Municipal repair works and public training centres load lathes, mills and presses by hand. Their joint purchasing office wants a floor-mounted six-axis articulated arm to do this work, and will take about 300 a year by open tender. The usual workpiece with its gripper weighs 5 kg and the heaviest 15 kg, and cells run two shifts.

Trainees program these arms, so an axis will now and then be driven into the end of its travel at full speed. The arm must survive that, and the site's own fitters must put it right from outside with hand tools. They also change motors on site. The arm must hold its pose when power fails. It stands in coolant spray, and its wrist must pass a half-open machine door. Plinths, grippers and control cabinets are bought separately, so those interfaces are fixed.

The maker is a machine builder with machining, sheet-metal, painting and assembly shops. It has regular suppliers of castings, forgings, profiles, mouldings, gears, heat treatment, plating and harnesses.

| Item | Target or limit |
|---|---|
| Payload | 15 kg, centre of gravity 100 mm ahead of the tool face |
| Reach, first axis to wrist centre | 1,432 mm |
| Mass, without cabinet | 140 kg at most |
| Speed, axes 1 to 6 | 200, 170, 240, 360, 300, 600°/s at least |
| Turn of axis 1 | ±150° at least |
| Repeatability | ±0.1 mm |
| Width of wrist | 240 mm at most |
| Sealing | IP65 |
| Cabinet supply | 200 V, 6.9 kVA |
| Floor fixing | four M16 on a 240 mm square |
| Tool face | ISO 9409-1-50-4-M6 |
| Services at the wrist | four 6 mm air lines, 8 inputs, 8 outputs |
| End-of-travel crash, axes 1 to 3 | full speed, load and reach |

**Design reasoning**

**What 15 kg at full stretch asks**

The shoulder (J2) decides the arm. I allow 22 kg for the upper arm, 19 for the elbow, 12.6 for the forearm and 5.3 for the head. Stretched level, the torque at rest is 9.81 × (15 × 1.45 + 5.3 × 1.27 + 12.6 × 1.07 + 19 × 0.65 + 22 × 0.2) = about 575 N m. The same sum gives about 230 N m at the elbow (J3). At J5 the load lies 220 mm out, so with the head it asks about 35 N m.

A counterweight that halves the shoulder's torque on a 0.3 m lever weighs 288 / (9.81 × 0.3) = 98 kg, which the 140 kg limit rules out. The shoulder therefore carries its load by gearing alone, and what moves must be light. Turret, elbow, fork and head are of aluminium; in iron the same shapes would weigh 2.7 times as much. Only the base, which stands still, is iron.

**Folding past its own arm**

Links of 600 and 600 mm, a shoulder 200 mm ahead of J1 and a forearm 200 mm above J3 reach 200 + 600 + √(600² + 200²) = 1,432 mm. The upper arm lies beside the centre plane, with its inner face 92 mm out. The wrist is 107 mm to each side, so without the 200 mm offset it would strike the arm by 15 mm when folded down.

The side-mounted arm is twisted by what hangs beyond it: 52 kg × 9.81 × 0.14 m = 71 N m. A closed hexagonal extrusion of 6063, 160 × 103 mm with 7 mm walls, sees about 0.4 MPa of shear from that. Its wall toward the joints is 13 mm thick, for facing and threads. A casting 798 mm long would need a long, slender core; a profile needs only sawing, machining and anodising.

**A free hole through J1**

A motor on the J1 axis would close the way for the harness, and cables outside would wrap round the base. The 2 kW motor stands 100 mm beside the axis instead and drives a 23:77 spur pair into a hollow 36:1 cycloidal reducer. A fixed tube of 44 mm bore carries the harness through.

The spur pair has 0.16 mm of backlash at a radius of 77 mm. Placed before the reducer, it moves the tool face by 0.16 / 77 / 36 × 1,552 = 0.09 mm; placed after it, by 3.2 mm.

**Torque and speed at each joint**

J2 has the same motor and a 141:1 cycloidal reducer: 570 N m rated and 1,250 peak. J3 has 1.5 kW and 100:1: 245 and 610 N m. J4 to J6 have 400 W each with belts and strain wave units, rated 51, 44 and 33 N m. The ratings are the lesser of motor and gearing.

At 223, 191 and 270°/s the three large motors turn at about 4,500 rpm. J4 at 412°/s asks 5,150 rpm, J5 at 336°/s asks 4,480, and J6 at 720°/s asks 6,000, plus 56 when J5 moves too. The small motors are ordered for 6,500.

The brakes hold 7.8 × 141 = 1,100 N m at J2, 780 at J3, 1.3 × 75 = 97.5 at J4 and 1.3 × 80 = 104 at J5, each above its load.

**A wrist that passes the door**

A motor in line with the J5 reducer would end 79 + 122 = 201 mm from the middle. With the other cheek at 107 mm, the wrist would be 308 mm wide. Both motors therefore lie across the fork behind the head, with a belt in each cheek, and the wrist is 214 mm wide. The J6 drive enters the head by a shaft on the J5 axis and a bevel pair, so J6 turns with J5 and the controller must correct it.

**Crashes that end in a cheap piece of steel**

At full speed and reach the stops must take about 700 J at J1, 470 at J2 and 225 at J3. A rigid block that gives 1 mm would meet 470 J with 470 kN, so each stop yields:

- J1: a tapered finger of stainless 304 in the base bends by up to 25 mm, at 44 kN at most. Being slim, it serves both ends of travel, at about ±171°.
- J2: mild steel rings flatten. At 40 kN, 470 J takes 11.8 mm, and a ring can give 12, four fifths of its bore. Pressed nearly solid, it would let the arm strike the conduit's fitting on the turret, so the rings must average at least 470 / 12 = 39 kN; samples crushed in a press must confirm that before release.
- J3: rings 12 mm deep give 26 kN × 8.7 mm = 226 J.

All are laser-cut, left soft and held by one or two screws. These forces are estimates until a crash test, and the energies leave out the motors' push. At its 1,250 N m peak J2 would add about 150 J over 7°, more than its ring has left, so the drives must be shown to cut out on contact, or the ring strengthened.

**Processes at 300 a year**

This volume suits sand castings: the base round one core, turret and elbow round two, fork and head round one. Bearing seats that work together are bored in one set-up. Round pieces are turned, and lids and plates are laser-cut. The two wrist covers are one ABS moulding, 600 a year, because their crowned shape would be slow to machine. Motors, reducers, belts, bearings, bevel gears, seals and connectors are bought.

The J2 and J3 output screws are of class 12.9 and sit in grease, so their sealing washers need rings of high-tensile steel. Ordinary washers must not replace them.

**Lines that twist and bend**

The harness loops in the base, so that 0.55 m shares the 170° of J1: 309° a metre. At J4, 0.6 m shares 190°: 317° a metre. The cable is rated for 360.

From turret to elbow the lines run in a 36 mm conduit on the arm's outer face. With J2 fully back or J3 fully up it bends to an estimated 84 to 87 mm radius, where three diameters, 108 mm, would be good practice. This stays open: the conduit's maker must confirm that radius for constant flexing, or the loop must be widened, though it would then stand further out into the cell.

The wrist's lines unplug behind the elbow's lid, so the J4 belt can be changed without cutting a cable.

**Keeping coolant out**

Lip seals, O-rings and liquid gasket close the joints, rubber gaskets the panels, and foam the thin lids. Steel sleeves under the lid screws set the foam's squeeze from 2 to 1.4 mm.

**Assembly and service**

The build goes upward: base with seal, guard tube and finger; J1 unit with turret; J2 reducer and arm; elbow; forearm tube and fork; head. The harnesses go in with their plugs on. Motors come out from outside or from behind a lid or cover, with the joints left together and the arm propped, since each brake goes with its motor. A prop can slip, and nothing else would then hold the 575 N m of J2 or the 230 of J3. So an M12 screw locks each of these joints before its motor comes off. It passes a lug of the turret or elbow and enters a blind hole in the shoulder plate or upper arm. J2 has four such holes, from upright to 54° forward, and J3 three, from 0 to 36° down, all 18° apart. If the motor is dead, a hoist bears the arm while the brake is released and the joint is brought to a hole. The arm is then let down on the screw, so that it can't drop through the play.

At 112 and 100 mm from their axes the lock screws take 5.1 and 2.3 kN. The one at J3 is bent more, as it bridges 18 mm: 2,300 × 21 / 94 = about 510 MPa, where class 12.9 yields at 1,080. While the arm works they are parked in their lugs, on sleeves that keep their tips clear, and they must be back there before the drives are switched on. The encoders' back-up cell sits behind the base panel.

**Check against the brief**

- Payload: to be tested. At rest J4 and J5 stay within their ratings, but J3's 230 N m of 245 is close for estimated masses, and J2 at full stretch misses: it needs about 575 N m against 570 rated. That is well under its peak, but regular moves there with 15 kg cost reducer life. With 5 kg it needs about 430. Both reducers' life under two shifts must be worked out before release, and J2's enlarged if it falls short.
- Reach: met, 1,432 mm.
- Mass: met, 127 kg in the model against 140.
- Speeds: to be tested. The ratios give 223, 191, 270, 412, 336 and 720°/s, but the three large motors then run at 4,500 rpm, half above their rated 3,000, and the small ones at 4,480 to 6,056. The makers' torque curves must be checked at these speeds.
- Turn of axis 1: met, ±170° against ±150°.
- Repeatability: to be tested; J1's spur pair alone can use 0.09 mm of the 0.2 mm band, and the reducers' lost motion has still to be added.
- Wrist width: met, 214 mm against 240.
- IP65: to be tested. The foam under the lids and wrist covers is EPDM, which swells in oily coolant, and must first become nitrile.
- Supply: to be tested. The motors' ratings add up to 6.7 kW, so the cabinet must limit joint peaks.
- Floor fixing: met, 18 mm holes on 240 mm.
- Tool face: met, four M6 on 50 mm with a 63 mm pilot.
- Services: met, four air unions and a 20-pole socket.
- Crash: to be tested. Each blow spends its stop, which must then be renewed, from outside with hex keys.
- Holding without power: met, with 1,100 N m against 575 at J2, 780 against 230 at J3, and about 100 against 35 at J4 and J5.

design.py (build123d, millimetres) builds the pieces and their assembly, and ends with product, the parts list, where each made piece names the folder of its shop programs. Its other words: bodies: what moves as one, the first standing still; joins: how the copies of a body hold; joints: a tree, each at 0 in the pose drawn; couples: gears, screws, belts and cables; cables: drawn only; order: each copy with the way it comes from, and how far; show: about six seconds of the product at work; stands: false if it is held, hung or bolted down; mounted: what a wall, door or bench holds; yearly: how many are made in a year; spec: the ratings, loads, sizes and flows of such a product; drives: what moves each axis; tools: tool points with their payload; tolerances: datums, sizes and fits that matter, by piece. Part 1 of 5:

FILE: design.py
"""Six-axis handling arm: 15 kg payload, 1432 mm reach, 127 kg.

Each link is drawn in its own frame, with x forward, y to the robot's left and z up when the upper arm
stands upright and the forearm lies level. Round pieces are drawn about their axis, at their level in that frame.
"""

import math
from dataclasses import dataclass
from functools import cache

from build123d import *


ADD, CUT, COMMON = Mode.ADD, Mode.SUBTRACT, Mode.INTERSECT

# ---------------------------------------------------------------- axes
SHOULDER_X, SHOULDER_Z = 200, 400
UPPER_ARM, ELBOW_OFFSET, FOREARM, FLANGE_X = 600, 200, 600, 120
POSE = {"J1": 26, "J2": -26, "J3": 2, "J4": -27, "J5": 27, "J6": 0}  # J2, J3 and J5 count forward and down
TRAVEL = {"J1": (-170, 170), "J2": (-80, 170), "J3": (-150, 80), "J4": (-190, 190), "J5": (-120, 120), "J6": (-360, 360)}

# ---------------------------------------------------------------- shop standards
DRAFT, STOCK = 1.5, 3  # of sand castings
LEAD_IN = 0.5  # at the mouth of every seat and on turned edges
SNUG, SLIP, EASY = 0.02, 0.04, 0.12  # come off a spigot
PRESS, SLIDE = 0.01, 0.01  # a ball bearing is tight on its journal by the first, and free in its seat by the second
RUN = 0.1  # between the parts of a bought unit
GASKET, SQUEEZED = 1, 0.8
FOAM, FOAM_SQUEEZED = 2, 1.4  # closed-cell EPDM under thin lids and covers, which seals with 15 to 60 N a screw
LID_SLEEVE, LID_SLEEVE_RIM, LID_HOLE = (6, 4.2), (9, 0.5), 6.5  # a lid's screws bear on steel sleeves, which set the foam's squeeze: outside, bore; the rim
O_RING, O_GROOVE = 2, (2.7, 1.55)  # cord; width and depth of its groove
SEALING_WASHER = {6: (6.7, 11, 1), 8: (8.7, 13, 1)}  # under screw heads that lie in grease
# The stops of J2 and J3 are rings of mild steel, which a crash flattens by four fifths of their bore at most. They are then renewed.
CRUSH_D, OVERRUN = 28, {"J2": 1, "J3": 0.5}  # their outside; they are met so many degrees past the range
# The dowels of J4 to J6 are pressed into the bare hub, head and flange, so that no press force passes a bearing. Their reducers are ordered with a slot.
DOWEL, SMALL_DOWEL = (8, 20), (5, 12)
MARK = (2, 1)  # a drilled zero mark, across and deep: each joint has a pair, which line up at its zero
PITCH = {3: 0.5, 4: 0.7, 5: 0.8, 6: 1, 8: 1.25, 10: 1.5, 12: 1, 18: 1, 25: 1.5, 32: 1.5, 36: 1.5}  # fine threads from M12
TAP_DRILL = {3: 2.5, 4: 3.3, 5: 4.2, 6: 5, 8: 6.8, 10: 8.5, 12: 11, 25: 23.5, 32: 30.5, 36: 34.5}
COARSE_M12 = (1.75, 10.2)  # pitch and drill
CLEARANCE = {3: 3.4, 4: 4.5, 5: 5.5, 6: 6.6, 8: 9, 10: 11, 12: 13.5}
COUNTERBORE = {3: 6.5, 4: 8, 5: 9.5, 6: 11, 8: 14, 12: 20}
HEAD_AND_KEY = {3: (5.5, 2.5), 4: (7, 3), 5: (8.5, 4), 6: (10, 5), 8: (13, 6), 10: (16, 8), 12: (18, 10)}
WASHER = {4: (4.3, 9, 0.8), 5: (5.3, 10, 1), 12: (13, 24, 2.5)}  # ISO 7089
DRILL_POINT, JIG_POINT = 140, 118
UNIT = {"X": Vector(1, 0, 0), "Y": Vector(0, 1, 0), "Z": Vector(0, 0, 1)}
CENTRE = [(0, 0)]


def point(axis, level, u=0, v=0):
    """u and v are (y, z) across X, (x, z) across Y and (x, y) across Z."""
    return Vector({"X": (level, u, v), "Y": (u, level, v), "Z": (u, v, level)}[axis])


def polar(radius, angle, at=(0, 0)):
    return at[0] + radius * math.cos(math.radians(angle)), at[1] + radius * math.sin(math.radians(angle))


def bolt_circle(count, d, start=0, at=(0, 0)):
    return [polar(d / 2, start + 360 * k / count, at) for k in range(count)]


def corners(u, v, at=(0, 0)):
    return [(at[0] + i * u / 2, at[1] + j * v / 2) for i, j in ((1, 1), (-1, 1), (-1, -1), (1, -1))]


def around(at, spots):
    return [(at[0] + u, at[1] + v) for u, v in spots]


def facing(way, level, u=0, v=0):
    """A place on a face, with its z along way."""
    axis = way[1]
    return Plane(point(axis, level, u, v), UNIT["Y" if axis == "X" else "X"], UNIT[axis] * int(way[0] + "1")).location


@dataclass(frozen=True)
class Holes:
    """Like holes in the face that looks along way. kind: drilled, blind, tapped, tapped through, reamed, seat (H7), recess or slot."""

    way: str
    level: float
    spots: list
    d: float
    depth: float
    kind: str = "drilled"
    sink: tuple = (0, 0)  # counterbore: diameter, depth
    above: float = 0  # metal that stands over the face there
    frame: Location = Location()
    on: float = 0  # the tap's drill goes on so deep, as a way for grease
    about: tuple = (0, 0)  # the pilot that a slot points at: its dowel clocks the piece, and doesn't centre it
    coarse: bool = False  # the thread of an M12 screw

    @property
    def pitch(self):
        return COARSE_M12[0] if self.coarse else PITCH.get(self.d, 0)

    @property
    def places(self):
        return [self.frame * facing(self.way, self.level, *spot) for spot in self.spots]

    @property
    def drilled_depth(self):
        return self.on or self.depth + {"tapped": 3 * self.pitch, "blind": 0}.get(self.kind, 1.5)

    @property
    def floor(self):
        return self.level - int(self.way[0] + "1") * self.depth

    @property
    def drill_d(self):
        if "tapped" in self.kind:
            return COARSE_M12[1] if self.coarse else TAP_DRILL[self.d]
        return self.d - 0.2 if self.kind == "reamed" else self.d

    def profile(self):
        r, top = self.d / 2, self.above
        if self.sink[0]:
            mouth = [(self.sink[0] / 2, top), (self.sink[0] / 2, -self.sink[1]), (r, -self.sink[1])]
        elif self.kind in ("seat", "reamed"):
            mouth = [(r + LEAD_IN, 0), (r, -LEAD_IN)]
        else:
            mouth = [(r, top)]
        floor = [(0, -self.depth)]
        if self.kind in ("tapped", "reamed", "blind"):
            core = self.drill_d / 2
            tip = self.drilled_depth + core / math.tan(math.radians((JIG_POINT if self.kind == "blind" else DRILL_POINT) / 2))
            floor = [(core, -self.depth), (core, -self.drilled_depth)] * (core < r) + [(0, -tip)]
        return [(0, mouth[0][1]), *mouth, (r, -self.depth), *floor]


def screw_holes(way, level, spots, size, depth, sunk=0, **more):
    return Holes(way, level, spots, CLEARANCE[size], depth, sink=(COUNTERBORE[size], sunk) if sunk else (0, 0), **more)


def fixture_holes(way, level, spots, depth, room):
    """A casting is bolted down through these while that face is milled, with the heads sunk under it."""
    return [Holes(way, level, spots, d, deep, kind, above=STOCK + 1) for d, deep, kind in ((room, 5, "blind"), (CLEARANCE[6], depth, "drilled"))]


def zero_mark(way, level, spot):
    return Holes(way, level, [spot], *MARK, "blind", above=1)


def dowel_slots(way, level, holes, dowel, **more):
    """The slots for what stands out of the dowels in these holes."""
    return Holes(way, level, more.pop("spots", holes.spots), dowel[0], dowel[1] - holes.depth + 0.5, "slot", **more)


# ---------------------------------------------------------------- servo motors (flange face at z = 0, shaft along +z)
@dataclass(frozen=True)
class Servo:
    square: float
    length: float
    pilot: float
    circle: float
    screw: int
    flange: float
    shaft: tuple  # diameter, length
    key: tuple  # width, length
    rotor: tuple  # diameter, length
    brake: float
    encoder: tuple  # diameter, length
    box: tuple  # the terminal box: wide, high, long, and how far it reaches over the brake
    plug: int  # thread of the power plug

    @property
    def bolts(self):
        return bolt_circle(4, self.circle, 45)

    @property
    def stator(self):
        return self.length - self.brake - self.encoder[1]

    @property
    def box_back(self):
        return -self.stator - self.box[3]

    @property
    def small(self):
        """A small motor has both its sockets in the terminal box."""
        return self.plug == SIGNAL_PLUG

    @property
    def end_tap(self):
        return Holes("+Z", self.shaft[1], CENTRE, *((4, 10) if self.small else (6, 16)))

    @property
    def power(self):
        """The keyed socket of windings, earth and brake."""
        return Holes("-Z", self.box_back, [(-self.small * self.box[0] / 4, (self.square + self.box[1]) / 2)], self.plug, PLUG_THREAD + 1)

    @property
    def signal(self):
        """The keyed socket of the encoder."""
        (x, y), (d, long) = self.power.spots[0], self.encoder
        face = ("-Z", self.box_back, [(-x, y)]) if self.small else ("+Y", d / 2 + 3, [(0, long / 2 - self.length)])
        return Holes(*face, SIGNAL_PLUG, PLUG_THREAD + 1)


SIGNAL_PLUG, PLUG_THREAD, PLUG_BODY = 12, 6, {12: (14, 18), 18: (22, 24)}  # a plug's body by its thread: across, long
MAIN_SERVO = Servo(100, 202, 95, 115, 8, 12, (19, 45), (6, 25), (50, 90), 60, (68, 29), (40, 22, 34, -4), 18)  # J1, J2
ELBOW_SERVO = Servo(100, 190, 95, 115, 8, 12, (19, 45), (6, 25), (50, 70), 60, (68, 29), (40, 22, 34, -4), 18)
WRIST_SERVO = Servo(60, 122, 50, 70, 4, 7, (14, 25), (5, 14), (31, 44), 34, (52, 20), (32, 15, 27, 21), 12)  # J4 to J6, ordered with a short shaft
PILOT_H, SHOULDER_H = 3, 5  # of the motor's pilot and of its shaft's shoulder

# ---------------------------------------------------------------- base
FOOT, FOOT_T, FOOT_R, ANCHOR_PITCH = 284, 20, 18, 240
DRUM_D, BASE_H, BASE_WALL = 240, 181, 8
BOX_W, BOX_H, BOX_BACK = 169, 152, -163.2
PANEL_T = 4
BOX_FACE = BOX_BACK + PANEL_T + SQUEEZED
PANEL_SIZE, PANEL_Z, BOX_WINDOW = (162, 144), 77, (138, 114)
SIDE_PAD = (170, 129, 85)  # long, from the axis, high
DECK_UNDER, DECK_TOP, DECK_BOSS, CARRIER_Z = 104, 118, 124, 120
FLOOR_OPENING, FLOOR_D, FLOOR_Z, FLOOR_T = 166, 198, 7, 2
DATUM_FACE = (100, 3, 11)  # long, deep, high: the base is set against these
FOOT_NOTCH = (10, 92)  # wide, ahead of J1
ANCHOR_HOLES = Holes("+Z", FOOT_T, corners(ANCHOR_PITCH, ANCHOR_PITCH), 18, FOOT_T)  # for M16
ANCHOR_SEAT = (16, 2)  # from the hole to the inner edges of its square seat, deep
PANEL_BOLTS = corners(150, 130, (0, PANEL_Z)) + [(y, PANEL_Z) for y in (-75, 75)] + [(0, PANEL_Z + z) for z in (-65, 65)]
BASE_PANEL_TAPS = Holes("-X", BOX_FACE, PANEL_BOLTS, 4, 9, "tapped")
FLOOR_BOLTS = bolt_circle(6, 184, 30)
BASE_FLOOR_RECESS = Holes("-Z", 0, CENTRE, FLOOR_D + 2, FLOOR_Z, "recess")
BASE_FLOOR_TAPS = Holes("-Z", FLOOR_Z, FLOOR_BOLTS, 4, 8, "tapped")
BASE_PAD_TAPS = Holes("+Y", SIDE_PAD[1], corners(70, 30, (0, 58)), 4, 8, "tapped", above=1)  # earth point and fixings
BASE_EARTH_TAP, LUG = Holes("-Z", DECK_UNDER, [(-60, 28)], 4, 11, "tapped", (18, 2)), (0.8, 6.3, 10)  # the lug's thickness, reach and height
BASE_DRUM_TAP = Holes("+Y", 122, [(0, 95)], 4, 5, "tapped", above=1)
BASE_MARK = zero_mark("+X", DRUM_D / 2, (0, BASE_H - 5))
CONNECTOR_AT, CONNECTOR_CUTOUT, CONNECTOR_FLANGE = (42, 72), (34, 66), (44, 94)
CONNECTOR_BOLTS = corners(32, 83)
ENCODER_SOCKET_AT, HAND_GLAND_AT, AIR_AT = (-53, 121), (-42, 87), corners(22, 24, (-42, 44))
PANEL_OUTSIDE = ("-X", BOX_BACK)
PANEL_HOLES = screw_holes(*PANEL_OUTSIDE, PANEL_BOLTS, 4, PANEL_T)
PANEL_CONNECTOR_TAPS = Holes(*PANEL_OUTSIDE, around(CONNECTOR_AT, CONNECTOR_BOLTS), 4, PANEL_T, "tapped through")
PANEL_GLAND_TAPS = Holes(*PANEL_OUTSIDE, [HAND_GLAND_AT, ENCODER_SOCKET_AT], 25, PANEL_T, "tapped through")
PANEL_AIR_TAPS = Holes(*PANEL_OUTSIDE, AIR_AT, 12, PANEL_T, "tapped through")
BOARD_SIZE, BOARD_T, BOARD_AT, BOARD_LIFT = (104, 32), 1.6, (0, 75), 6
BOARD_BOLTS = [(-47, -11), (47, 11), (47, -11)]
BOARD_PLACE = Plane((BOX_BACK + PANEL_T + BOARD_LIFT, *BOARD_AT), (0, 0, 1), (1, 0, 0)).location
PANEL_BOARD_TAPS = Holes(*PANEL_OUTSIDE, [(BOARD_AT[0] - v, BOARD_AT[1] + u) for u, v in BOARD_BOLTS], 3, PANEL_T, "tapped through")
HOLDER_SIZE, HOLDER_AT, BOARD_PLUG_AT = (57, 17, 12), (-20, 5.5), (22, -7)
HOLDER_PEGS, HOLDER_PEG_D = around(HOLDER_AT, [(-23.25, 6), (23.25, -6)]), 2.64
FLOOR_UNDER = FLOOR_Z - FOAM_SQUEEZED - FLOOR_T


# ---------------------------------------------------------------- reducers
@dataclass(frozen=True)
class Reducer:
    axis: str
    back: float  # level of the input side
    face: float  # level of the output face
    output_d: float
    body_d: float
    flange_d: float
    flange: tuple  # levels of its two faces, input side first
    bearing: tuple  # what carries the output: bore, outside, width, and the depth of each ring behind the face

    def level(self, depth):
        """The level that lies so far behind the output face; a spigot's depth is negative."""
        return self.face + depth * math.copysign(1, self.back - self.face)

    @property
    def length(self):
        return abs(self.back - self.face)


J1_REDUCER = Reducer("Z", 192, CARRIER_Z, 122, 160, 190, (182, 160), (112, 146, 14, 10, 56))  # 1430 N m of tilt at most, 9 kN on a ring
J2_REDUCER = Reducer("Y", -5, -77, 112, 136, 164, (-56, -68), (104, 124, 9, 12, 60))
J3_REDUCER = Reducer("Y", -40, -92, 88, 110, 133, (-68, -80), (80, 100, 9, 12, 40))
J4_REDUCER = Reducer("X", 73, 128, 72, 96, 146, (100, 110), (80, 120, 16, 6))  # 460 N m of tilt at most: 9.5 kN, where the ring bears 42 at rest
J5_REDUCER = Reducer("Y", 79, 35, 56, 74, 92, (79, 72), (52, 68, 7, 5))
J6_REDUCER = Reducer("X", 74, 111, 66, 62, 100, (80, 107.5), (62, 76, 6, 5))
J4_NOSE_D, J5_SPIGOT, J5_INPUT_BEARING, J5_INPUT_DEPTHS = 126, (24, 4), (17, 30, 7), (5, 34)
RATIO = {"J1": 36, "J2": 141, "J3": 100, "J4": 50, "J5": 80, "J6": 50}
INPUT_D, INPUT_TIP, INPUT_WEB = 30, 12, 9  # input gears of J2 and J3: across, the depth of the tip, and the web that the draw bolt bears on

# ---------------------------------------------------------------- J1
CARRIER_BOLTS, J1_CASE_BOLTS, GEAR_BOLTS = bolt_circle(12, 96, 15), bolt_circle(12, 175, 15), bolt_circle(6, 76)
J1_SEAL = (190, 220, 12)
# The J1 stop is a tapered finger in the top of the connector box, which the gear case's boss meets just past the range. At full speed, load and reach
# it bends by 25 mm at 44 kN at most and takes up 700 J, with 27 % of strain where its steel bears 45 %. It is then renewed from outside.
FINGER_X, FINGER_T, FINGER_WIDTHS, FINGER_TOP, FINGER_CHAMFER = -132.5, 20, (26, 9), 197, 6.5  # its middle, thickness, width at root and tip; the chamfer passes under the lobe
FINGER_FOOT, FINGER_FLOOR, FINGER_CORNER, FINGER_BOLTS = (74, 21), 117, 8, [(FINGER_X, y) for y in (-27, 27)]  # the foot's length and height
FINGER_ROOT, FINGER_WALL = FINGER_FLOOR + FINGER_FOOT[1], 5
FINGER_BLOCK, FINGER_BLOCK_AT = (58, 38, 14), (-119, 32)  # a block round each end of its pocket ties the screw to roof and drum: long, wide, corners; its middle
FINGER_HOLES = screw_holes("-Z", FINGER_FLOOR, FINGER_BOLTS, 10, FINGER_FOOT[1])
BASE_FINGER_TAPS = Holes("+Z", FINGER_FLOOR, FINGER_BOLTS, 10, 17, "tapped")  # blind, so that no water gets into the box
DRAIN_AT, WAY_D = (0, 48), 5  # where old grease leaves the J1 reducer
GUARD_D, GUARD_BORE, GUARD_FLANGE, GUARD_TOP, GUARD_SEAL = 50, 44, (64, 4), 245, (50, 65, 8)
GUARD_Z, WELL_MOUTH = CARRIER_Z - SQUEEZED, 214
BASE_DECK_FACE = Holes("+Z", DECK_BOSS + STOCK, CENTRE, 160, STOCK, "recess")
BASE_CARRIER_SEAT = Holes("+Z", DECK_BOSS, CENTRE, J1_REDUCER.output_d, DECK_BOSS - CARRIER_Z, "seat")
BASE_GUARD_RECESS = Holes("+Z", CARRIER_Z, CENTRE, GUARD_FLANGE[0] + 0.2, GUARD_FLANGE[1] + SQUEEZED, "recess")
BASE_SEAL_SEAT = Holes("+Z", BASE_H, CENTRE, J1_SEAL[1], J1_SEAL[2] + 1, "seat")
BASE_CARRIER_HOLES = screw_holes("-Z", DECK_UNDER, CARRIER_BOLTS, 8, CARRIER_Z - DECK_UNDER, 2)
BASE_DRAIN_TAP = Holes("+Y", BASE_DRUM_TAP.level, [(0, (DECK_UNDER + DECK_TOP) / 2)], 8, 11, "tapped", above=1, on=BASE_DRUM_TAP.level - DRAIN_AT[1] + WAY_D / 2)
BASE_DRAIN_WAY = Holes("+Z", CARRIER_Z, [DRAIN_AT], WAY_D, CARRIER_Z - BASE_DRAIN_TAP.spots[0][1], "blind")
J1_DOWEL_HOLE = Holes("+Z", J1_REDUCER.flange[0], [(-math.hypot(*J1_CASE_BOLTS[0]), 0)], DOWEL[0], DOWEL[1] / 2, "reamed")
RING_Z, RING_TOP, LOBE_UNDER, LOBE_Y, LOBE_W, LOBE_R, LOBE_BLEND = 182, 228, 200, 167, 150, 28, 10
MARK_BOSS, BOSS_CORNER = (132, 26), 5  # from the axis, wide: it carries the zero mark of J1, and meets the stop
MOTOR_Y, MOTOR_Z = 100, 255
GEAR_ROOM_D, GEAR_ROOM_Z, PINION_ROOM_D, PINION_ROOM_Z = 190, 200, 60, 205
MODULE, PINION_TEETH, WHEEL_TEETH, BACKLASH = 2, 23, 77, 0.08
GEAR_Z, WHEEL_W, PINION_W, WHEEL_BORE, WHEEL_WEB, WHEEL_RIM, PINION_HUB = 208, 16, 18, 60, 8, 132, 35
RING_CIRCLE, LOBE_BOLTS = 214, [(-60, 130), (60, 130)]
RING_BOLTS = [spot for spot in bolt_circle(12, RING_CIRCLE, 15) if spot[1] < 90]  # the pinion takes the place of two
RING_DOWELS = bolt_circle(2, RING_CIRCLE)
RING_CASE_SEAT = Holes("-Z", RING_Z, CENTRE, J1_REDUCER.body_d, GEAR_ROOM_Z - RING_Z, "seat")
RING_GEAR_ROOM = Holes("+Z", RING_TOP, CENTRE, GEAR_ROOM_D, RING_TOP - GEAR_ROOM_Z, "recess")
RING_PINION_ROOM = Holes("+Z", RING_TOP, [(0, MOTOR_Y)], PINION_ROOM_D, RING_TOP - PINION_ROOM_Z, "recess")
RING_CASE_HOLES = screw_holes("+Z", GEAR_ROOM_Z, J1_CASE_BOLTS, 6, GEAR_ROOM_Z - RING_Z, 7, above=5)
RING_TURRET_HOLES = screw_holes("-Z", RING_Z, RING_BOLTS, 8, RING_TOP - RING_Z, 8.5)
RING_LOBE_HOLES = screw_holes("-Z", LOBE_UNDER, LOBE_BOLTS, 8, RING_TOP - LOBE_UNDER, 10.5)
RING_DOWEL_HOLES = Holes("+Z", RING_TOP, RING_DOWELS, DOWEL[0], DOWEL[1] / 2, "reamed")
RING_CASE_SLOT = dowel_slots("-Z", RING_Z, J1_DOWEL_HOLE, DOWEL)
RING_MARK = zero_mark("+X", MARK_BOSS[0], (0, RING_Z + 5))
RING_LOBE_TAPS = Holes("+Y", LOBE_Y, [(-22, 214), (22, 214)], 4, 8, "tapped")
RING_SIDE_TAPS = Holes("-Y", -120, [(-22, 212), (22, 212)], 4, 8, "tapped")
WHEEL_HOLES = screw_holes("+Z", GEAR_Z + WHEEL_WEB, GEAR_BOLTS, 5, WHEEL_WEB)
PINION_TAP = Holes("+X", PINION_HUB / 2, [(0, 232)], 5, 6, "tapped through")

# ---------------------------------------------------------------- turret and J2
TURRET_LEFT, TURRET_RIGHT, TURRET_WALL, TURRET_FLOOR, TURRET_EDGE = 38, -70, 7, 243, 6
BACK_SLOPE, BACK_WALL, TURRET_INSET, LID_TO_J2 = 33.5, 15, 1, 178
SHOULDER_D, SHOULDER_LEFT, SHOULDER_RIGHT, SHOULDER_EDGE = 184, 65, -75, 11
AT_J2 = (SHOULDER_X, SHOULDER_Z)
BACK = Pos(SHOULDER_X, 0, SHOULDER_Z) * Rot(0, -BACK_SLOPE, 0) * Pos(-LID_TO_J2, (TURRET_LEFT + TURRET_RIGHT) / 2, SHOULDER_D / 2 - 1)  # middle of the sloping back
LID_SIZE, LID_R, LID_T, LID_WINDOW, LID_SUNK = (184, 88), 20, 2, (156, 60), 3.5
LID_BOLTS = corners(150, 72) + [(0, -37), (0, 37)]
TURRET_LID_TAPS = Holes("+Z", -LID_SUNK, LID_BOLTS, 4, 7.5, "tapped", frame=BACK)
TURRET_RING_TAPS = Holes("-Z", RING_TOP, RING_BOLTS + LOBE_BOLTS, 8, 14.5, "tapped")
TURRET_DOWEL_HOLE = Holes("-Z", RING_TOP, RING_DOWELS[:1], DOWEL[0], DOWEL[1] / 2 + 1, "reamed")
TURRET_DOWEL_SLOT = dowel_slots("-Z", RING_TOP, RING_DOWEL_HOLES, DOWEL, spots=RING_DOWELS[1:])
TURRET_SEAL_SEAT = Holes("-Z", RING_TOP, CENTRE, GUARD_SEAL[1], GUARD_SEAL[2], "seat")
TURRET_MOTOR_SEAT = Holes("+Z", MOTOR_Z, [(0, MOTOR_Y)], MAIN_SERVO.pilot, PILOT_H + 1, "seat")
TURRET_PINION_HOLE = Holes("-Z", RING_TOP, [(0, MOTOR_Y)], 56, MOTOR_Z - RING_TOP, "recess")
TURRET_MOTOR_TAPS = Holes("+Z", MOTOR_Z, around((0, MOTOR_Y), MAIN_SERVO.bolts), 8, 16, "tapped")
TURRET_PLUG_TAP = Holes("+Y", LOBE_Y, [(0, 242)], 8, 10, "tapped")
TURRET_GREASE_WAY = Holes("+Y", LOBE_Y, TURRET_PLUG_TAP.spots, WAY_D, LOBE_Y - MOTOR_Y - TURRET_PINION_HOLE.d / 2 + 1)  # from the plug to the pinion
J2_CASE_BOLTS, J2_OUTPUT_BOLTS, J2_RING_BOLTS = bolt_circle(16, 150), bolt_circle(12, 84), bolt_circle(4, 132)
J2_RING_D, RING_SPIGOT, J2_MOTOR_Y, MOTOR_RING_T, INPUT_SEAL = 150, 100, 67, 10, (30, 45, 7)
J2_RING_Y = J2_MOTOR_Y - MOTOR_RING_T
TURRET_CASE_RECESS = Holes("-Y", SHOULDER_RIGHT, [AT_J2], J2_REDUCER.flange_d + 1, J2_REDUCER.flange[0] - SHOULDER_RIGHT, "recess")
TURRET_CASE_SEAT = Holes("-Y", J2_REDUCER.flange[0], [AT_J2], J2_REDUCER.body_d, 30, "seat")
TURRET_CASE_TAPS = Holes("-Y", J2_REDUCER.flange[0], around(AT_J2, J2_CASE_BOLTS), 6, 15, "tapped")
TURRET_RING_RECESS = Holes("+Y", SHOULDER_LEFT, [AT_J2], J2_RING_D + 1, SHOULDER_LEFT - J2_RING_Y, "recess")
TURRET_RING_SEAT = Holes("+Y", J2_RING_Y, [AT_J2], RING_SPIGOT, 22, "seat")
TURRET_RING_FIXING = Holes("+Y", J2_RING_Y, around(AT_J2, J2_RING_BOLTS), 6, 13, "tapped")
J2_VENT = polar(62, 68)  # J2 is filled and drained under the drum, and vents through its motor ring
TURRET_VENT_WAY = Holes("+Y", J2_RING_Y, around(AT_J2, [J2_VENT]), WAY_D, 23)
TURRET_DRAIN_TAP = Holes("-Z", SHOULDER_Z - SHOULDER_D / 2 + 1, [(SHOULDER_X + 12, 0)], 8, 11, "tapped through", above=2)
TURRET_EYE_TAP = Holes("+Z", MOTOR_Z, [(-88, 57)], 8, 16, "tapped", (20, 2))  # the third lifting eye, plugged
GLANDS_AT, GLAND_THREAD, GLAND_BOSS = [(78, 386), (78, 328)], 32, 44  # a motor's plugs pass the tapped hole
TURRET_GLAND_TAPS = Holes("+Y", TURRET_LEFT, GLANDS_AT, GLAND_THREAD, TURRET_WALL, "tapped through")
SLEEVE_D, SLEEVE_L, SLEEVE_FLANGE, SLEEVE_BORE, SLEEVE_SPIGOT, SLEEVE_BOLTS = 50, 50, (70, 4), 30, 38, bolt_circle(4, 60, 45)
TURRET_SLEEVE_AT, TURRET_SLEEVE_Y = (0, 296), -78
FEED_PAD = (60, 5, 15, 28)  # inside the right wall, it feeds the sleeve's pad from the floor as the casting freezes: wide, thick, high, and where it runs out
TURRET_SLEEVE_FACE = Holes("-Y", TURRET_SLEEVE_Y - STOCK, [TURRET_SLEEVE_AT], SLEEVE_FLANGE[0] + 8, STOCK, "recess")
TURRET_SLEEVE_HOLE = Holes("-Y", TURRET_SLEEVE_Y, [TURRET_SLEEVE_AT], SLEEVE_SPIGOT, 18, "recess")
TURRET_SLEEVE_TAPS = Holes("-Y", TURRET_SLEEVE_Y, around(TURRET_SLEEVE_AT, SLEEVE_BOLTS), 4, 9, "tapped")
MARK_PAD = (34, 20, 94)  # wide, high, from J2
TURRET_MARK_TAPS = Holes("+X", SHOULDER_X + MARK_PAD[2], [(-9, SHOULDER_Z), (9, SHOULDER_Z)], 4, 6, "tapped", above=1)
TURRET_MARK = zero_mark("+X", SHOULDER_X + SHOULDER_D / 2 - 2, (SHOULDER_RIGHT + 5, SHOULDER_Z))

# ---------------------------------------------------------------- upper arm
ARM_W, ARM_OUTER_W, ARM_IN, ARM_KNEE, ARM_OUT = 160, 90, -92, -135, -195
ARM_BOTTOM, ARM_TOP, CAP_T = -118, 680, 2
ARM_INNER_WALL, ARM_WALL = 13, 7
SLOT_AT, STRIP = 20, (28, 1.5)  # along the slant; the cover strip's width and thickness
STRIP_L, STRIP_PLAY = ARM_TOP - ARM_BOTTOM - 0.5, 0.2
T_SLOT = (6.4, 3, 11, 4)  # mouth, lip, width and depth for M6 nuts
PLATE_R, PLATE_LOWER_R, J2_SPIGOT, J3_SPIGOT = 130, 115, 50, 40  # the lower arc passes the J2 stop
PLATE_BOLTS = [polar(105, 90 + 180 * end + 18 * k) for end in (0, 1) for k in range(-2, 3)]
PLATE_T = J2_REDUCER.face - ARM_IN
PLATE_BORE = Holes("+Y", J2_REDUCER.face, CENTRE, J2_SPIGOT, PLATE_T, "seat")
PLATE_OUTPUT_TAPS = Holes("+Y", J2_REDUCER.face, J2_OUTPUT_BOLTS, 8, PLATE_T, "tapped through")
PLATE_ARM_HOLES = screw_holes("+Y", J2_REDUCER.face, PLATE_BOLTS, 8, PLATE_T, 7)
# The J2 stop lies in a pocket of the turret's right wall. Each flank of the shoulder plate meets one of its two rings, which takes up 470 J at 40 kN in 7 degrees:
# what arm, load and rotor carry at full speed
J2_STOP_T, J2_STOP_Y, J2_STOP_BODY, J2_STOP_TAIL, J2_STOP_LUG = 25, -65, 34, 12, 16  # thick; the pocket's floor; the body's width and tail; the cast wall round it
J2_STOP_PAD = (124, 26, 25)  # the pad behind the pocket, which bears the blow's moment: across, thick, and the slope of its flank
J2_STOP_ANGLE, J2_STOP_SPREAD = 270 - sum(TRAVEL["J2"]) / 2, 180 - (TRAVEL["J2"][1] - TRAVEL["J2"][0]) / 2 - OVERRUN["J2"]  # about J2; from there to the arm when they meet
J2_STOP_MEETS = math.degrees(math.asin((ARM_W + CRUSH_D) / 2 / PLATE_R))  # from the arm to the ring that it touches
J2_STOP_R = PLATE_R * math.cos(math.radians(J2_STOP_MEETS)) / math.cos(math.radians(J2_STOP_SPREAD))  # both blows aim at the screw
J2_STOP_AT = polar(J2_STOP_R, J2_STOP_ANGLE, AT_J2)
J2_STOP_RINGS = [polar(PLATE_R, J2_STOP_ANGLE + side * (J2_STOP_SPREAD - J2_STOP_MEETS), AT_J2) for side in (1, -1)]
J2_STOP_HOLE = screw_holes("-Y", J2_STOP_Y - J2_STOP_T, [J2_STOP_AT], 12, J2_STOP_T, 12.5)
J2_STOP_BORES = Holes("-Y", J2_STOP_HOLE.level, J2_STOP_RINGS, 15, J2_STOP_T)
TURRET_STOP_TAP = Holes("-Y", J2_STOP_Y, [J2_STOP_AT], 12, 21, "tapped", coarse=True)
J3_OUTPUT_BOLTS = bolt_circle(8, 62, 22.5)
AT_J3 = (0, UPPER_ARM)
J2_DOWEL_HOLE = Holes("-Y", J2_REDUCER.face, [polar(35, 15)], DOWEL[0], DOWEL[1] / 2, "reamed")
J3_DOWEL_HOLES = Holes("-Y", J3_REDUCER.face, bolt_circle(2, 70), DOWEL[0], DOWEL[1] / 2, "reamed")
ARM_DOWEL_HOLES = Holes("+Y", ARM_IN, bolt_circle(2, 140, 90), DOWEL[0], 8, "reamed")
PLATE_OUTPUT_SLOT = dowel_slots("+Y", J2_REDUCER.face, J2_DOWEL_HOLE, DOWEL)
PLATE_DOWEL_HOLE = Holes("+Y", J2_REDUCER.face, ARM_DOWEL_HOLES.spots[:1], DOWEL[0], PLATE_T, "seat")
PLATE_DOWEL_SLOT = Holes("+Y", J2_REDUCER.face, ARM_DOWEL_HOLES.spots[1:], DOWEL[0], PLATE_T + 0.1, "slot")
ARM_J2_TAPS = Holes("+Y", ARM_IN, PLATE_BOLTS, 8, ARM_INNER_WALL, "tapped through")
ARM_J3_SEAT = Holes("+Y", ARM_IN, [AT_J3], J3_SPIGOT, 6, "seat")
ARM_J3_HOLES = screw_holes("+Y", ARM_IN, around(AT_J3, J3_OUTPUT_BOLTS), 8, ARM_INNER_WALL)
ARM_J3_SLOTS = dowel_slots("+Y", ARM_IN, J3_DOWEL_HOLES, DOWEL, spots=around(AT_J3, J3_DOWEL_HOLES.spots), about=AT_J3)
NUT_RING, NUT_RING_Y, NUT_RING_BOLTS = (90, 40, 12), ARM_IN - ARM_INNER_WALL, bolt_circle(2, 74, 90)  # outside, bore, thick
NUT_RING_TAPS = [Holes("+Y", NUT_RING_Y, spots, size, NUT_RING[2], "tapped through") for spots, size in ((J3_OUTPUT_BOLTS, 8), (NUT_RING_BOLTS, 4))]
ARM_NUT_RING_HOLES = screw_holes("+Y", ARM_IN, around(AT_J3, NUT_RING_BOLTS), 4, ARM_INNER_WALL, 5)
PIN_R, PIN_ANGLES = 100, (-52, -72)  # the heads of two cap screws are the stop pins of J3: one stops it downward and one upward
ARM_STOP_TAPS = Holes("+Y", ARM_IN, [polar(PIN_R, angle, AT_J3) for angle in PIN_ANGLES], 12, ARM_INNER_WALL, "tapped through", coarse=True)
# A screw locks J2, and another J3, while the motor is off: it passes a lug of turret or elbow and enters a blind hole of shoulder plate or arm.
# It is parked on a sleeve, which keeps its tip clear of all that turns, and goes in fully once the sleeve is off.
LOCK_SLEEVE, LOCK_LUG_W, LOCK_STEP = (13, 18, 23), 32, 18  # bore, outside, length; degrees from one blind hole to the next
J2_LOCK, J3_LOCK = (112, 63), (PIN_R, -90)  # radius and angle of each lug's hole about its joint
J2_LOCK_LUG, J3_LOCK_LUG = (-73, 3), (-74, -36)  # the levels of each lug's ends
TURRET_LOCK_HOLE = screw_holes("+Y", J2_LOCK_LUG[1], [polar(*J2_LOCK, AT_J2)], 12, 53, 29, above=1)
TURRET_LOCK_TAP = Holes("+Y", TURRET_LOCK_HOLE.floor, TURRET_LOCK_HOLE.spots, 12, 24, "tapped through", coarse=True)
ELBOW_LOCK_HOLE = screw_holes("+Y", J3_LOCK_LUG[1], [polar(*J3_LOCK)], 12, 26, 2, above=1)
ELBOW_LOCK_TAP = Holes("+Y", ELBOW_LOCK_HOLE.floor, ELBOW_LOCK_HOLE.spots, 12, 13, "tapped through", coarse=True)
PLATE_LOCK_HOLES = Holes("+Y", J2_REDUCER.face, [polar(J2_LOCK[0], J2_LOCK[1] + LOCK_STEP * k) for k in range(4)], 13, 10, "blind")
ARM_LOCK_HOLES = Holes("+Y", ARM_IN, [polar(J3_LOCK[0], J3_LOCK[1] - LOCK_STEP * k, AT_J3) for k in range(3)], 13, 7, "blind")
ARM_MARKS = [zero_mark("+X", ARM_W / 2, (ARM_IN - 5, z)) for z in (0, UPPER_ARM)]
CONDUIT_D, CLAMP_Z, CLAMP_L, CLAMP_T, CLAMP_W, CLAMP_TAB = 36, (176, 414), 46, 1.5, 76, (22, 20)
CLAMP_INSIDE, CLAMP_H, CLAMP_BEND = CONDUIT_D + 1, CONDUIT_D + 0.5, 2
CLAMP_BOLTS = corners(58, 26)
ARM_CLAMP_TAPS = Holes("-Y", ARM_OUT, [(x, z + dz) for z in CLAMP_Z for x, dz in CLAMP_BOLTS], 4, ARM_WALL, "tapped through")
CLIP_X, CLIP_Z, CLIP_SEAT = 29, (CLAMP_Z[0] + 35, CLAMP_Z[1] - 35), 3
ARM_CLIP_TAPS = Holes("-Y", ARM_OUT, [(x, z) for z in CLIP_Z for x in (CLIP_X, -CLIP_X)], 5, ARM_WALL, "tapped through")
ARM_EYE_TAPS = Holes("+X", ARM_W / 2, [(-114, 102), (-114, 338)], 8, ARM_WALL, "tapped through")  # for lifting eyes, plugged
CAP_BOLTS = [(s * x, y) for s in (1, -1) for x, y in ((72, -100), (42, -187))]
ARM_END_TAPS = [Holes(way, z, CAP_BOLTS, 4, 10, "tapped") for way, z in (("-Z", ARM_BOTTOM), ("+Z", ARM_TOP))]

# ---------------------------------------------------------------- elbow, J3 and J4
ELBOW_R, BELLY_Z, BELLY_W, BELLY_R, ELBOW_WALL, ELBOW_RIM = 81, 60, 108, 22, 6, 14
ELBOW_FRONT, ELBOW_BACK, CHIN, BACK_CUT = 100, -86, (83, 122), 42  # the chin's lower x and upper z; the slant of the back
BOSS_R, BOSS_OUT, BOSS_IN, CHEEK_TOP, CHEEK_EDGE = 82, -87, -35, 262, 9
AT_J4 = (0, ELBOW_OFFSET)
SLANT = Pos(ELBOW_BACK, 0, ELBOW_OFFSET) * Rot(0, BACK_CUT - 90, 0)  # z out of the slanted back, x up along it
J3_CASE_BOLTS, J3_RING_BOLTS = bolt_circle(12, 122, 15), [polar(63, a) for a in (0, 180, 270)]
J3_RING_D, J3_RING_FLAT, J3_MOTOR_Y = 142, 56, BOSS_IN + MOTOR_RING_T
ELBOW_ARM_RELIEF = Holes("-Y", BOSS_OUT, CENTRE, 330, 1.5, "recess")  # a step in the cheek, where the arm's end sweeps it
ELBOW_CASE_RECESS = Holes("-Y", BOSS_OUT, CENTRE, J3_REDUCER.flange_d + 1, J3_REDUCER.flange[0] - BOSS_OUT, "recess")
ELBOW_CASE_SEAT = Holes("-Y", J3_REDUCER.flange[0], CENTRE, J3_REDUCER.body_d, J3_REDUCER.back + 1 - J3_REDUCER.flange[0], "seat")
ELBOW_RING_SEAT = Holes("-Y", J3_REDUCER.back + 1, CENTRE, RING_SPIGOT, BOSS_IN - J3_REDUCER.back - 1, "seat")
ELBOW_CASE_TAPS = Holes("-Y", J3_REDUCER.flange[0], J3_CASE_BOLTS, 5, 10, "tapped")
ELBOW_RING_TAPS = Holes("+Y", BOSS_IN, J3_RING_BOLTS, 6, 13, "tapped")
J3_PORTS = bolt_circle(2, 116, 15)  # grease goes in at one and out at the other, through the motor ring and a channel under it
CHANNEL = (6, 5, 0.75)  # wide, deep, and the share of the port's radius at which it ends
# Each pin meets a buffer in the cheek, which takes up 225 J at 26 kN in 5 degrees: what forearm, load and rotor carry at full speed, with gravity. The pin bears 55.
BUFFER_T, BUFFER_NECK, BUFFER_EYE, BUFFER_Y = 12, 10, (14, 22), -76.5  # the eye's diameter and its place behind the ring; the floor of its notch
PIN_TO_BUFFER = 2 * math.degrees(math.asin((HEAD_AND_KEY[12][0] + CRUSH_D) / 4 / PIN_R))
BUFFER_ANGLES = [(angle + end + side * (OVERRUN["J3"] + PIN_TO_BUFFER), side) for angle, end, side in zip(PIN_ANGLES, TRAVEL["J3"][::-1], (1, -1))]
BUFFER_HOLES = [Holes("+Z", BUFFER_T, CENTRE, 13, BUFFER_T), screw_holes("+Z", BUFFER_T, [(BUFFER_EYE[1], 0)], 4, BUFFER_T)]
ELBOW_BUFFER_TAPS = Holes("-Y", BUFFER_Y, [polar(BUFFER_EYE[1], angle + 90 * side, polar(PIN_R, angle)) for angle, side in BUFFER_ANGLES], 4, 9.5, "tapped")
NOTCH_R, NOTCH_SPAN, CHEEK_ROOM_Z = (PIN_R - 16, 130), 38, 114  # a notch's radii and angle; the cheek is solid behind the buffers
ELBOW_MARK = zero_mark("+X", BOSS_R, (BOSS_OUT + 5, 0))
ELBOW_SLEEVE_AT, ELBOW_GLAND_AT, ELBOW_GLAND_Y = (23, 216), (0, 150), 78
ELBOW_SLEEVE_HOLE = Holes("-Y", BOSS_OUT, [ELBOW_SLEEVE_AT], SLEEVE_SPIGOT, 12, "recess")
ELBOW_SLEEVE_TAPS = Holes("-Y", BOSS_OUT, around(ELBOW_SLEEVE_AT, SLEEVE_BOLTS), 4, 9, "tapped through")
ELBOW_GLAND_FACE = Holes("+Y", ELBOW_GLAND_Y + STOCK, [ELBOW_GLAND_AT], GLAND_BOSS + 8, STOCK, "recess")
ELBOW_GLAND_TAP = Holes("+Y", ELBOW_GLAND_Y, [ELBOW_GLAND_AT], GLAND_THREAD, 19, "tapped through")
J4_CASE_BOLTS, J4_OUTPUT_BOLTS = bolt_circle(8, 136, 22.5), bolt_circle(8, 60)
ELBOW_J4_SEAT = Holes("+X", ELBOW_FRONT, [AT_J4], J4_REDUCER.body_d, 18, "seat")
ELBOW_J4_TAPS = Holes("+X", ELBOW_FRONT, around(AT_J4, J4_CASE_BOLTS), 5, 11.5, "tapped")
ELBOW_FRONT_FIXTURE = fixture_holes("+X", ELBOW_FRONT, bolt_circle(4, 116, 45, AT_J4), 18, 14)  # both sets are covered by flanges
ELBOW_BOSS_FIXTURE = fixture_holes("+Y", BOSS_IN, [polar(63, a) for a in (30, 150, 240, 300)], BOSS_IN - J3_REDUCER.flange[0], 13)
ELBOW_TOP_TAPS = Holes("+Z", ELBOW_OFFSET + ELBOW_R - 3, [(ELBOW_FRONT - 9, y) for y in (-9, 9)], 4, 6, "tapped", above=1)
ELBOW_SIDE_TAPS = Holes("-Y", 5 - ELBOW_R, [(ELBOW_FRONT - 7, ELBOW_OFFSET + z) for z in (-18, 18)], 4, 6, "tapped", above=2)
ELBOW_LID_T, ELBOW_LID_R = 2, 2.5  # its bend, and its gasket's, lie about a line so far inside both faces
BACK_BOLTS = [(s * y, z) for s in (1, -1) for y, z in ((26, 68.5), (54.5, 112), (67, 176))]
SLANT_BOLTS = [(x, s * y) for s in (1, -1) for x, y in ((46, 63), (94, 26))]  # their holes end blind in the rim
ELBOW_BACK_TAPS = Holes("-X", ELBOW_BACK, BACK_BOLTS, 4, 7.5, "tapped")
ELBOW_SLANT_TAPS = Holes("+Z", 0, SLANT_BOLTS, 4, 7.5, "tapped", frame=SLANT)
CONE_D, CONE_KNEE, CONE_END, CONE_TIP_D = 157, 117, 150, 120
CONE_SCREW_X, CONE_SCREW_TURNS, CONE_SCREW_SUNK = ELBOW_FRONT + 5, (0, 120, 240), 1  # their tips stand in dimples of the reducer's flange
CONE_TAPS = [Holes("+Z", CONE_D / 2, [(CONE_SCREW_X, 0)], 4, 6, "tapped through", frame=Rot(turn, 0, 0)) for turn in CONE_SCREW_TURNS]
CONE_MARK = zero_mark("+Z", CONE_TIP_D / 2 + 2, (CONE_END - 4, 0))

# ---------------------------------------------------------------- belt stages
BELT_PITCH, BELT_W, BELT_T, BELT_LINE = 5, 9, 1.7, 0.57  # HTD 5M
GROOVE_DEPTH, GROOVE_R, GROOVE_FLARE, GROOVE_TIP = 2.2, 1.65, 8, 0.48  # its pulley's groove: depth, radius of the floor, angle of the flanks, radius at the rim
SMALL_TEETH, LARGE_TEETH = 24, 36
PULLEY_HUB, PULLEY_FLANGE, PULLEY_FACE = (26, 8), (44, 1.5), 12
PULLEY_L = PULLEY_HUB[1] + PULLEY_FLANGE[1] + PULLEY_FACE
BELT_MIDDLE = SHOULDER_H + PULLEY_L - PULLEY_FACE / 2  # from the motor's face
J4_CENTRES, J5_CENTRES, J6_CENTRES = 92, 227.5, 160  # belts 335, 575 and 440 long
PLATE_THICK, J4_MOTOR_X, ADJUST = 4, 44, 4
# The J4 motor's plate is of aluminium and lies on a web of the elbow: 2 W/K, so that its 30 W of loss leave it 15 K over the casting
ROLL_PLATE_T, ROLL_PLATE, ROLL_PLATE_SLOTS = 6, (86, 38, -8), corners(73, 30, (0, 11))  # its width, top and knee, from the motor's axis
WEB_X, WEB_T, WEB_TOP, WEB_GAP = J4_MOTOR_X + ROLL_PLATE_T, 10, 146, 54
AT_J4_MOTOR = (0, ELBOW_OFFSET - J4_CENTRES)
ELBOW_WEB_TAPS = Holes("-X", WEB_X, around(AT_J4_MOTOR, ROLL_PLATE_SLOTS), 4, WEB_T, "tapped through")
WRIST_PLATE_BOLTS, WRIST_PLATE = corners(36, 98), (60, 114)
J4_SHAFT, J4_PULLEY_X, J4_PULLEY_BOLTS = (48, 29, 68), (58, 71), bolt_circle(4, 39, 45)  # diameter, bore, end

J4_PULLEY_HOLES = screw_holes("-X", J4_PULLEY_X[0], J4_PULLEY_BOLTS, 3, J4_SHAFT[2] - J4_PULLEY_X[0])
LINER, LINER_FLANGE, LINER_END = (27, 23), (40, 3), 50

# ---------------------------------------------------------------- the junction in the elbow
# Each of the wrist's five cables has a plug and socket of its own, and each air tube a union. Their plate faces the conduit; a comb behind it grips the lines.
HAND_CABLE, MAIN_CABLE, THIN_CABLE, SIGNAL_CABLE = 12, 10, 6, 4  # the hand cable has its outer sheath and screen only as far as its gland
POST_L, POST_BOLTS = 20, [(-40, z) for z in (12, -12)]
JUNCTION_X, JUNCTION_Y, JUNCTION_BEND = J4_REDUCER.back - POST_L - PLATE_THICK, -9, 5  # the inner faces of its foot and its wall
JUNCTION_PITCH, JUNCTION_FIRST, JUNCTION_EDGE = 18, (35, 28), 10


def at_junction(column, row):
    return JUNCTION_FIRST[0] - column * JUNCTION_PITCH, JUNCTION_FIRST[1] + row * JUNCTION_PITCH


WRIST_LINES = {  # the place on the plate, and the diameter
    "air 1": (at_junction(0, 0), THIN_CABLE), "air 2": (at_junction(1, 0), THIN_CABLE), "air 3": (at_junction(1, 1), THIN_CABLE), "air 4": (at_junction(0, 1), THIN_CABLE),
    "J5 power": (at_junction(2, 1), THIN_CABLE), "J6 power": (at_junction(3, 1), THIN_CABLE),
    "J5 encoder": (at_junction(3, 0), SIGNAL_CABLE), "J6 encoder": (at_junction(4, 0), SIGNAL_CABLE), "hand": (at_junction(2, 0), THIN_CABLE),
}
JUNCTION_TAPS = Holes("-Y", JUNCTION_Y, [spot for spot, _ in WRIST_LINES.values()], 12, PLATE_THICK, "tapped through")
JUNCTION_HOLES = screw_holes("-X", JUNCTION_X, POST_BOLTS, 4, PLATE_THICK)
COMB_TAPS = Holes("+Y", JUNCTION_Y + PLATE_THICK, [at_junction(column, 0.5) for column in (0.5, 2.5)], 4, PLATE_THICK, "tapped through")
COMB_Y, COMB_EDGE, COMB_GRIP, COMB_THROAT = COMB_TAPS.level + POST_L, 5, 0.3, 1  # its holes and their throats are so much under a line's diameter
SOCKET_NOSE, SOCKET_TAIL, UNION_NOSE, UNION_TAIL = 8, 9, 12, 11  # how far they stand out before and behind a plate's face

# ---------------------------------------------------------------- forearm and wrist
TUBE_D, TUBE_BORE, TUBE_SPIGOT, HUB_D, HUB_END, HUB_WEB = 96, 73, 75, 112, 168, 8
WRIST_BACK, WRIST_H, WRIST_NOSE_R, WRIST_TAPER, WRIST_W = -298, 144, 58, -125, 214
FORK_Y, GAP_Y, GAP_X, FORK_POCKET_Y, FORK_RIM, FORK_WALL, FORK_BACK_WALL = 83, 58, -99, 72, 11, 7, 13
FORK_WINDOW, FORK_WINDOW_X, FORK_MOUTH, FORK_FRONT_WALL = (150, 80), -196, 68, 19
TUBE_END, TUBE_RECESS = FOREARM + WRIST_BACK + 3, 4
GROMMET_T, GROMMET_BORE, GROMMET_SLIT = 5, 20.4, 1  # it is squeezed into the tube's recess, and closes on the harness
FORK_PAD_D, FORK_SEAT_X = 97, WRIST_BACK + FORK_BACK_WALL + 1  # the tube's screws bear on washers, on a pad that is faced through the mouth
TUBE_BOLTS = bolt_circle(8, 85, 22.5)
HUB_TUBE_HOLES = screw_holes("-X", J4_REDUCER.face - 3, TUBE_BOLTS, 5, HUB_END - J4_REDUCER.face + 3, 8)
HUB_OUTPUT_HOLES = screw_holes("-X", J4_REDUCER.face, J4_OUTPUT_BOLTS, 5, HUB_WEB)
TUBE_TAPS = [Holes(way, x, TUBE_BOLTS, 5, 12, "tapped") for way, x in (("-X", HUB_END), ("+X", TUBE_END))]
HUB_DOWEL_HOLE = Holes("-X", J4_REDUCER.face, [polar(29, 22.5)], SMALL_DOWEL[0], 7, "reamed")
TUBE_DOWEL_HOLES = [Holes(taps.way, taps.level, [polar(math.hypot(*TUBE_BOLTS[0]), 90)], SMALL_DOWEL[0], 7, "reamed") for taps in TUBE_TAPS]
J4_OUTPUT_SLOT = dowel_slots("+X", J4_REDUCER.face, HUB_DOWEL_HOLE, SMALL_DOWEL)
HUB_TUBE_SLOT = dowel_slots("+X", HUB_END, TUBE_DOWEL_HOLES[0], SMALL_DOWEL)
HUB_MARK = zero_mark("+Z", HUB_D / 2 - 2, (CONE_END + 5, 0))
FORK_TUBE_SLOT = dowel_slots("-X", WRIST_BACK + 3, TUBE_DOWEL_HOLES[1], SMALL_DOWEL)
FORK_TUBE_SEAT = Holes("-X", WRIST_BACK, CENTRE, TUBE_D, 3, "seat")
FORK_TUBE_HOLES = screw_holes("-X", WRIST_BACK + 3, TUBE_BOLTS, 5, FORK_SEAT_X - WRIST_BACK - 3)
FORK_DRIVER_TAPS = Holes("+X", GAP_X, TUBE_BOLTS, 12, FORK_FRONT_WALL + 1, "tapped through")  # the tube's screws and their driver pass here, plugged
FORK_PLUG_L = 8
FORK_TOP_TAP = Holes("+Z", WRIST_H / 2, [(-128, 0)], 4, FORK_WALL + 1, "tapped through")  # for the user's cable ties
FORK_BACK_TAP = Holes("-X", WRIST_BACK, [(0, 60)], 4, 7.5, "tapped")
FORK_MARK = zero_mark("+Z", WRIST_NOSE_R + 1, (0, GAP_Y + 7))
J5_CASE_BOLTS, J5_OUTPUT_BOLTS = bolt_circle(8, 83, 22.5), bolt_circle(8, 42, 22.5)
COVER_BOLTS = [(x, s * z) for s in (1, -1) for x, z in ((-289, 66.5), (-192, 66.5), (-96, 65.7), (0, 53.5))] + [(52.5, 0)]
SIDES = (("+Y", 1, J5_CENTRES), ("-Y", -1, J6_CENTRES))
FORK_BORES = [Holes(way, s * FORK_POCKET_Y, CENTRE, J5_REDUCER.body_d, FORK_POCKET_Y - GAP_Y, "seat") for way, s, _ in SIDES]
FORK_CASE_TAPS = [Holes(way, s * FORK_POCKET_Y, J5_CASE_BOLTS, 4, FORK_POCKET_Y - GAP_Y, "tapped through") for way, s, _ in SIDES]
FORK_PLATE_TAPS = [Holes(way, s * FORK_POCKET_Y, around((-x, 0), WRIST_PLATE_BOLTS), 4, 9, "tapped through") for way, s, x in SIDES]
FORK_COVER_TAPS = [Holes(way, s * FORK_Y, COVER_BOLTS, 3, 9, "tapped") for way, s, _ in SIDES]
COVER_Y = FORK_Y + FOAM_SQUEEZED
COVER_H, COVER_WALL, COVER_CROWN, COVER_SEAT, PAD_H = WRIST_W / 2 - COVER_Y - 1, 2.5, 42, 3, 1
COVER_HOLE, COVER_NOTCH = 5.2, 8  # coarse, as a moulding's length scatters
COVER_SLEEVE, SLEEVE_RIM = (4.2, 3.2), (7.2, 0.5)  # the screws bear on steel sleeves, not on the plastic: outside, bore; the rim's diameter and height
COVER_PADS = [((40, 34), -60), ((24, 62), -170)]
COVER_DIMPLES, DIMPLE = [(x + side * u, side * v) for (_, x), (u, v) in zip(COVER_PADS, ((13, 10), (0, 24))) for side in (1, -1)], (3.5, 0.8)
TOOL_PANEL_X, TOOL_PANEL, TOOL_PANEL_T, TOOL_BOX, TOOL_BOX_X, TOOL_WALL = -234, (84, 100), 3, (54, 92, 23), -239, 5
TOOL_SEAT, TOOL_CHAMFER = WRIST_H / 2 - 1.6, 2
TOOL_PANEL_Z = TOOL_SEAT + SQUEEZED
TOOL_BOLTS = corners(74, 88, (TOOL_PANEL_X, 0))
TOOL_PORTS = [(y, TOOL_PANEL_Z + 12.5) for y in (-32, -16.5, 0, 16.5, 32)]  # the middle one is the signal socket
TOOL_FRONT = TOOL_BOX_X + TOOL_BOX[0] / 2
FORK_TOOL_TAPS = Holes("+Z", TOOL_SEAT, TOOL_BOLTS, 3, FORK_WALL - 1, "tapped through")
TIE_BAR, TIE_CUT = (38, 55, 10), (2 * GAP_Y + 1, 28, 8)  # the casting's tie bar: from x, to x, thick; where it is milled out: wide, high, corners
TOOL_PANEL_HOLES = screw_holes("+Z", TOOL_PANEL_Z + TOOL_PANEL_T, TOOL_BOLTS, 3, TOOL_PANEL_T)
TOOL_PORT_TAPS = Holes("+X", TOOL_FRONT, TOOL_PORTS, 12, TOOL_WALL + 2, "tapped through")

# ---------------------------------------------------------------- head and J6
HEAD_R, HEAD_Y, HEAD_FRONT, NECK_R, COLLAR_R, HEAD_INSIDE = 57, 55, 66, 49, 61, 26
COLLAR_BOLTS = [polar(55.5, middle + a) for middle in (90, 270) for a in (-36, -12, 12, 36)]
J6_CASE_BOLTS, J6_OUTPUT_BOLTS, TRUNNION_BOLTS = bolt_circle(8, 88), bolt_circle(8, 48, 22.5), bolt_circle(6, 64, 30)
TRUNNION_D, TRUNNION_FLANGE, TRUNNION_IN, TRUNNION_OUT = 54, (72, 4), -32, -77
SHAFT_BEARING, CHEEK_BEARING, CHEEK_BEARING_Y = (15, 28, 7), (40, 52, 7), -70  # 6902 and 6808
CHEEK_SEAL, CHEEK_SEAL_Y = (55, 63, 5), -69  # keeps water from that bearing and the belt room
COLLAR_SPIGOT, TRUNNION_SPIGOT = 7, 8
SHAFT_BEARING_SEAT, SHAFT_JOURNAL, CHEEK_JOURNAL = SHAFT_BEARING[1] + SLIDE, SHAFT_BEARING[0] + PRESS, CHEEK_BEARING[0] + PRESS
SHAFT_SEAL, END_PLAY = (18, 28, 7), 0.1  # keeps the head's grease from the belt; the cross shaft's play between the outer rings
SHAFT_COLLAR_Y = TRUNNION_IN - SHAFT_SEAL[2] - 1
BEVEL_MODULE, BEVEL_TEETH, BEVEL_FACE, BEVEL_BACK, BEVEL_HUB, BEVEL_BORE, BEVEL_SCREW = 1.5, 24, 8, 30, 26, 12, 25.5
BEVEL_CURVE, BEVEL_KEY, BEVEL_KEY_AT, BEVEL_TIP, SHIM = 1.1, (4, 12), 23, 14, (12, 18, 0.5)  # degrees that a tooth's middle leads; shims set the mesh
HEAD_CASE_ROOM = Holes("+Y", HEAD_Y, CENTRE, J5_REDUCER.body_d + 4, HEAD_Y - J5_REDUCER.face, "recess")
HEAD_OUTPUT_SEAT = Holes("+Y", J5_REDUCER.face, CENTRE, J5_SPIGOT[0], J5_REDUCER.face - HEAD_INSIDE, "seat")
HEAD_OUTPUT_HOLES = screw_holes("+Y", J5_REDUCER.face, J5_OUTPUT_BOLTS, 5, J5_REDUCER.face - HEAD_INSIDE)
HEAD_DOWEL_HOLE = Holes("+Y", J5_REDUCER.face, [polar(20.5, 90)], SMALL_DOWEL[0], 7, "reamed", on=HEAD_OUTPUT_HOLES.depth + 0.5)
J5_OUTPUT_SLOT = dowel_slots("-Y", J5_REDUCER.face, HEAD_DOWEL_HOLE, SMALL_DOWEL)
HEAD_TRUNNION_SEAT = Holes("-Y", -HEAD_Y, CENTRE, TRUNNION_D, 16, "seat")
HEAD_SCREW_SEAT = Holes("-Y", HEAD_INSIDE - STOCK, CENTRE, 53, STOCK, "recess")
HEAD_TRUNNION_TAPS = Holes("-Y", -HEAD_Y, TRUNNION_BOLTS, 4, 9, "tapped")
HEAD_COLLAR_SEAT = Holes("+X", HEAD_FRONT, CENTRE, 70, COLLAR_SPIGOT + 1, "seat")
HEAD_COLLAR_TAPS = Holes("+X", HEAD_FRONT, COLLAR_BOLTS, 4, 9.5, "tapped")
HEAD_PLUG_TAP = Holes("-X", -HEAD_R, CENTRE, 8, 11, "tapped through", (16, 2))  # grease
HEAD_VENT_TAP = Holes("+Z", HEAD_R, [(0, -15)], 8, 11, "tapped through")  # old grease and air leave here
HEAD_MARK = zero_mark("+Z", HEAD_R, (0, HEAD_Y - 5))
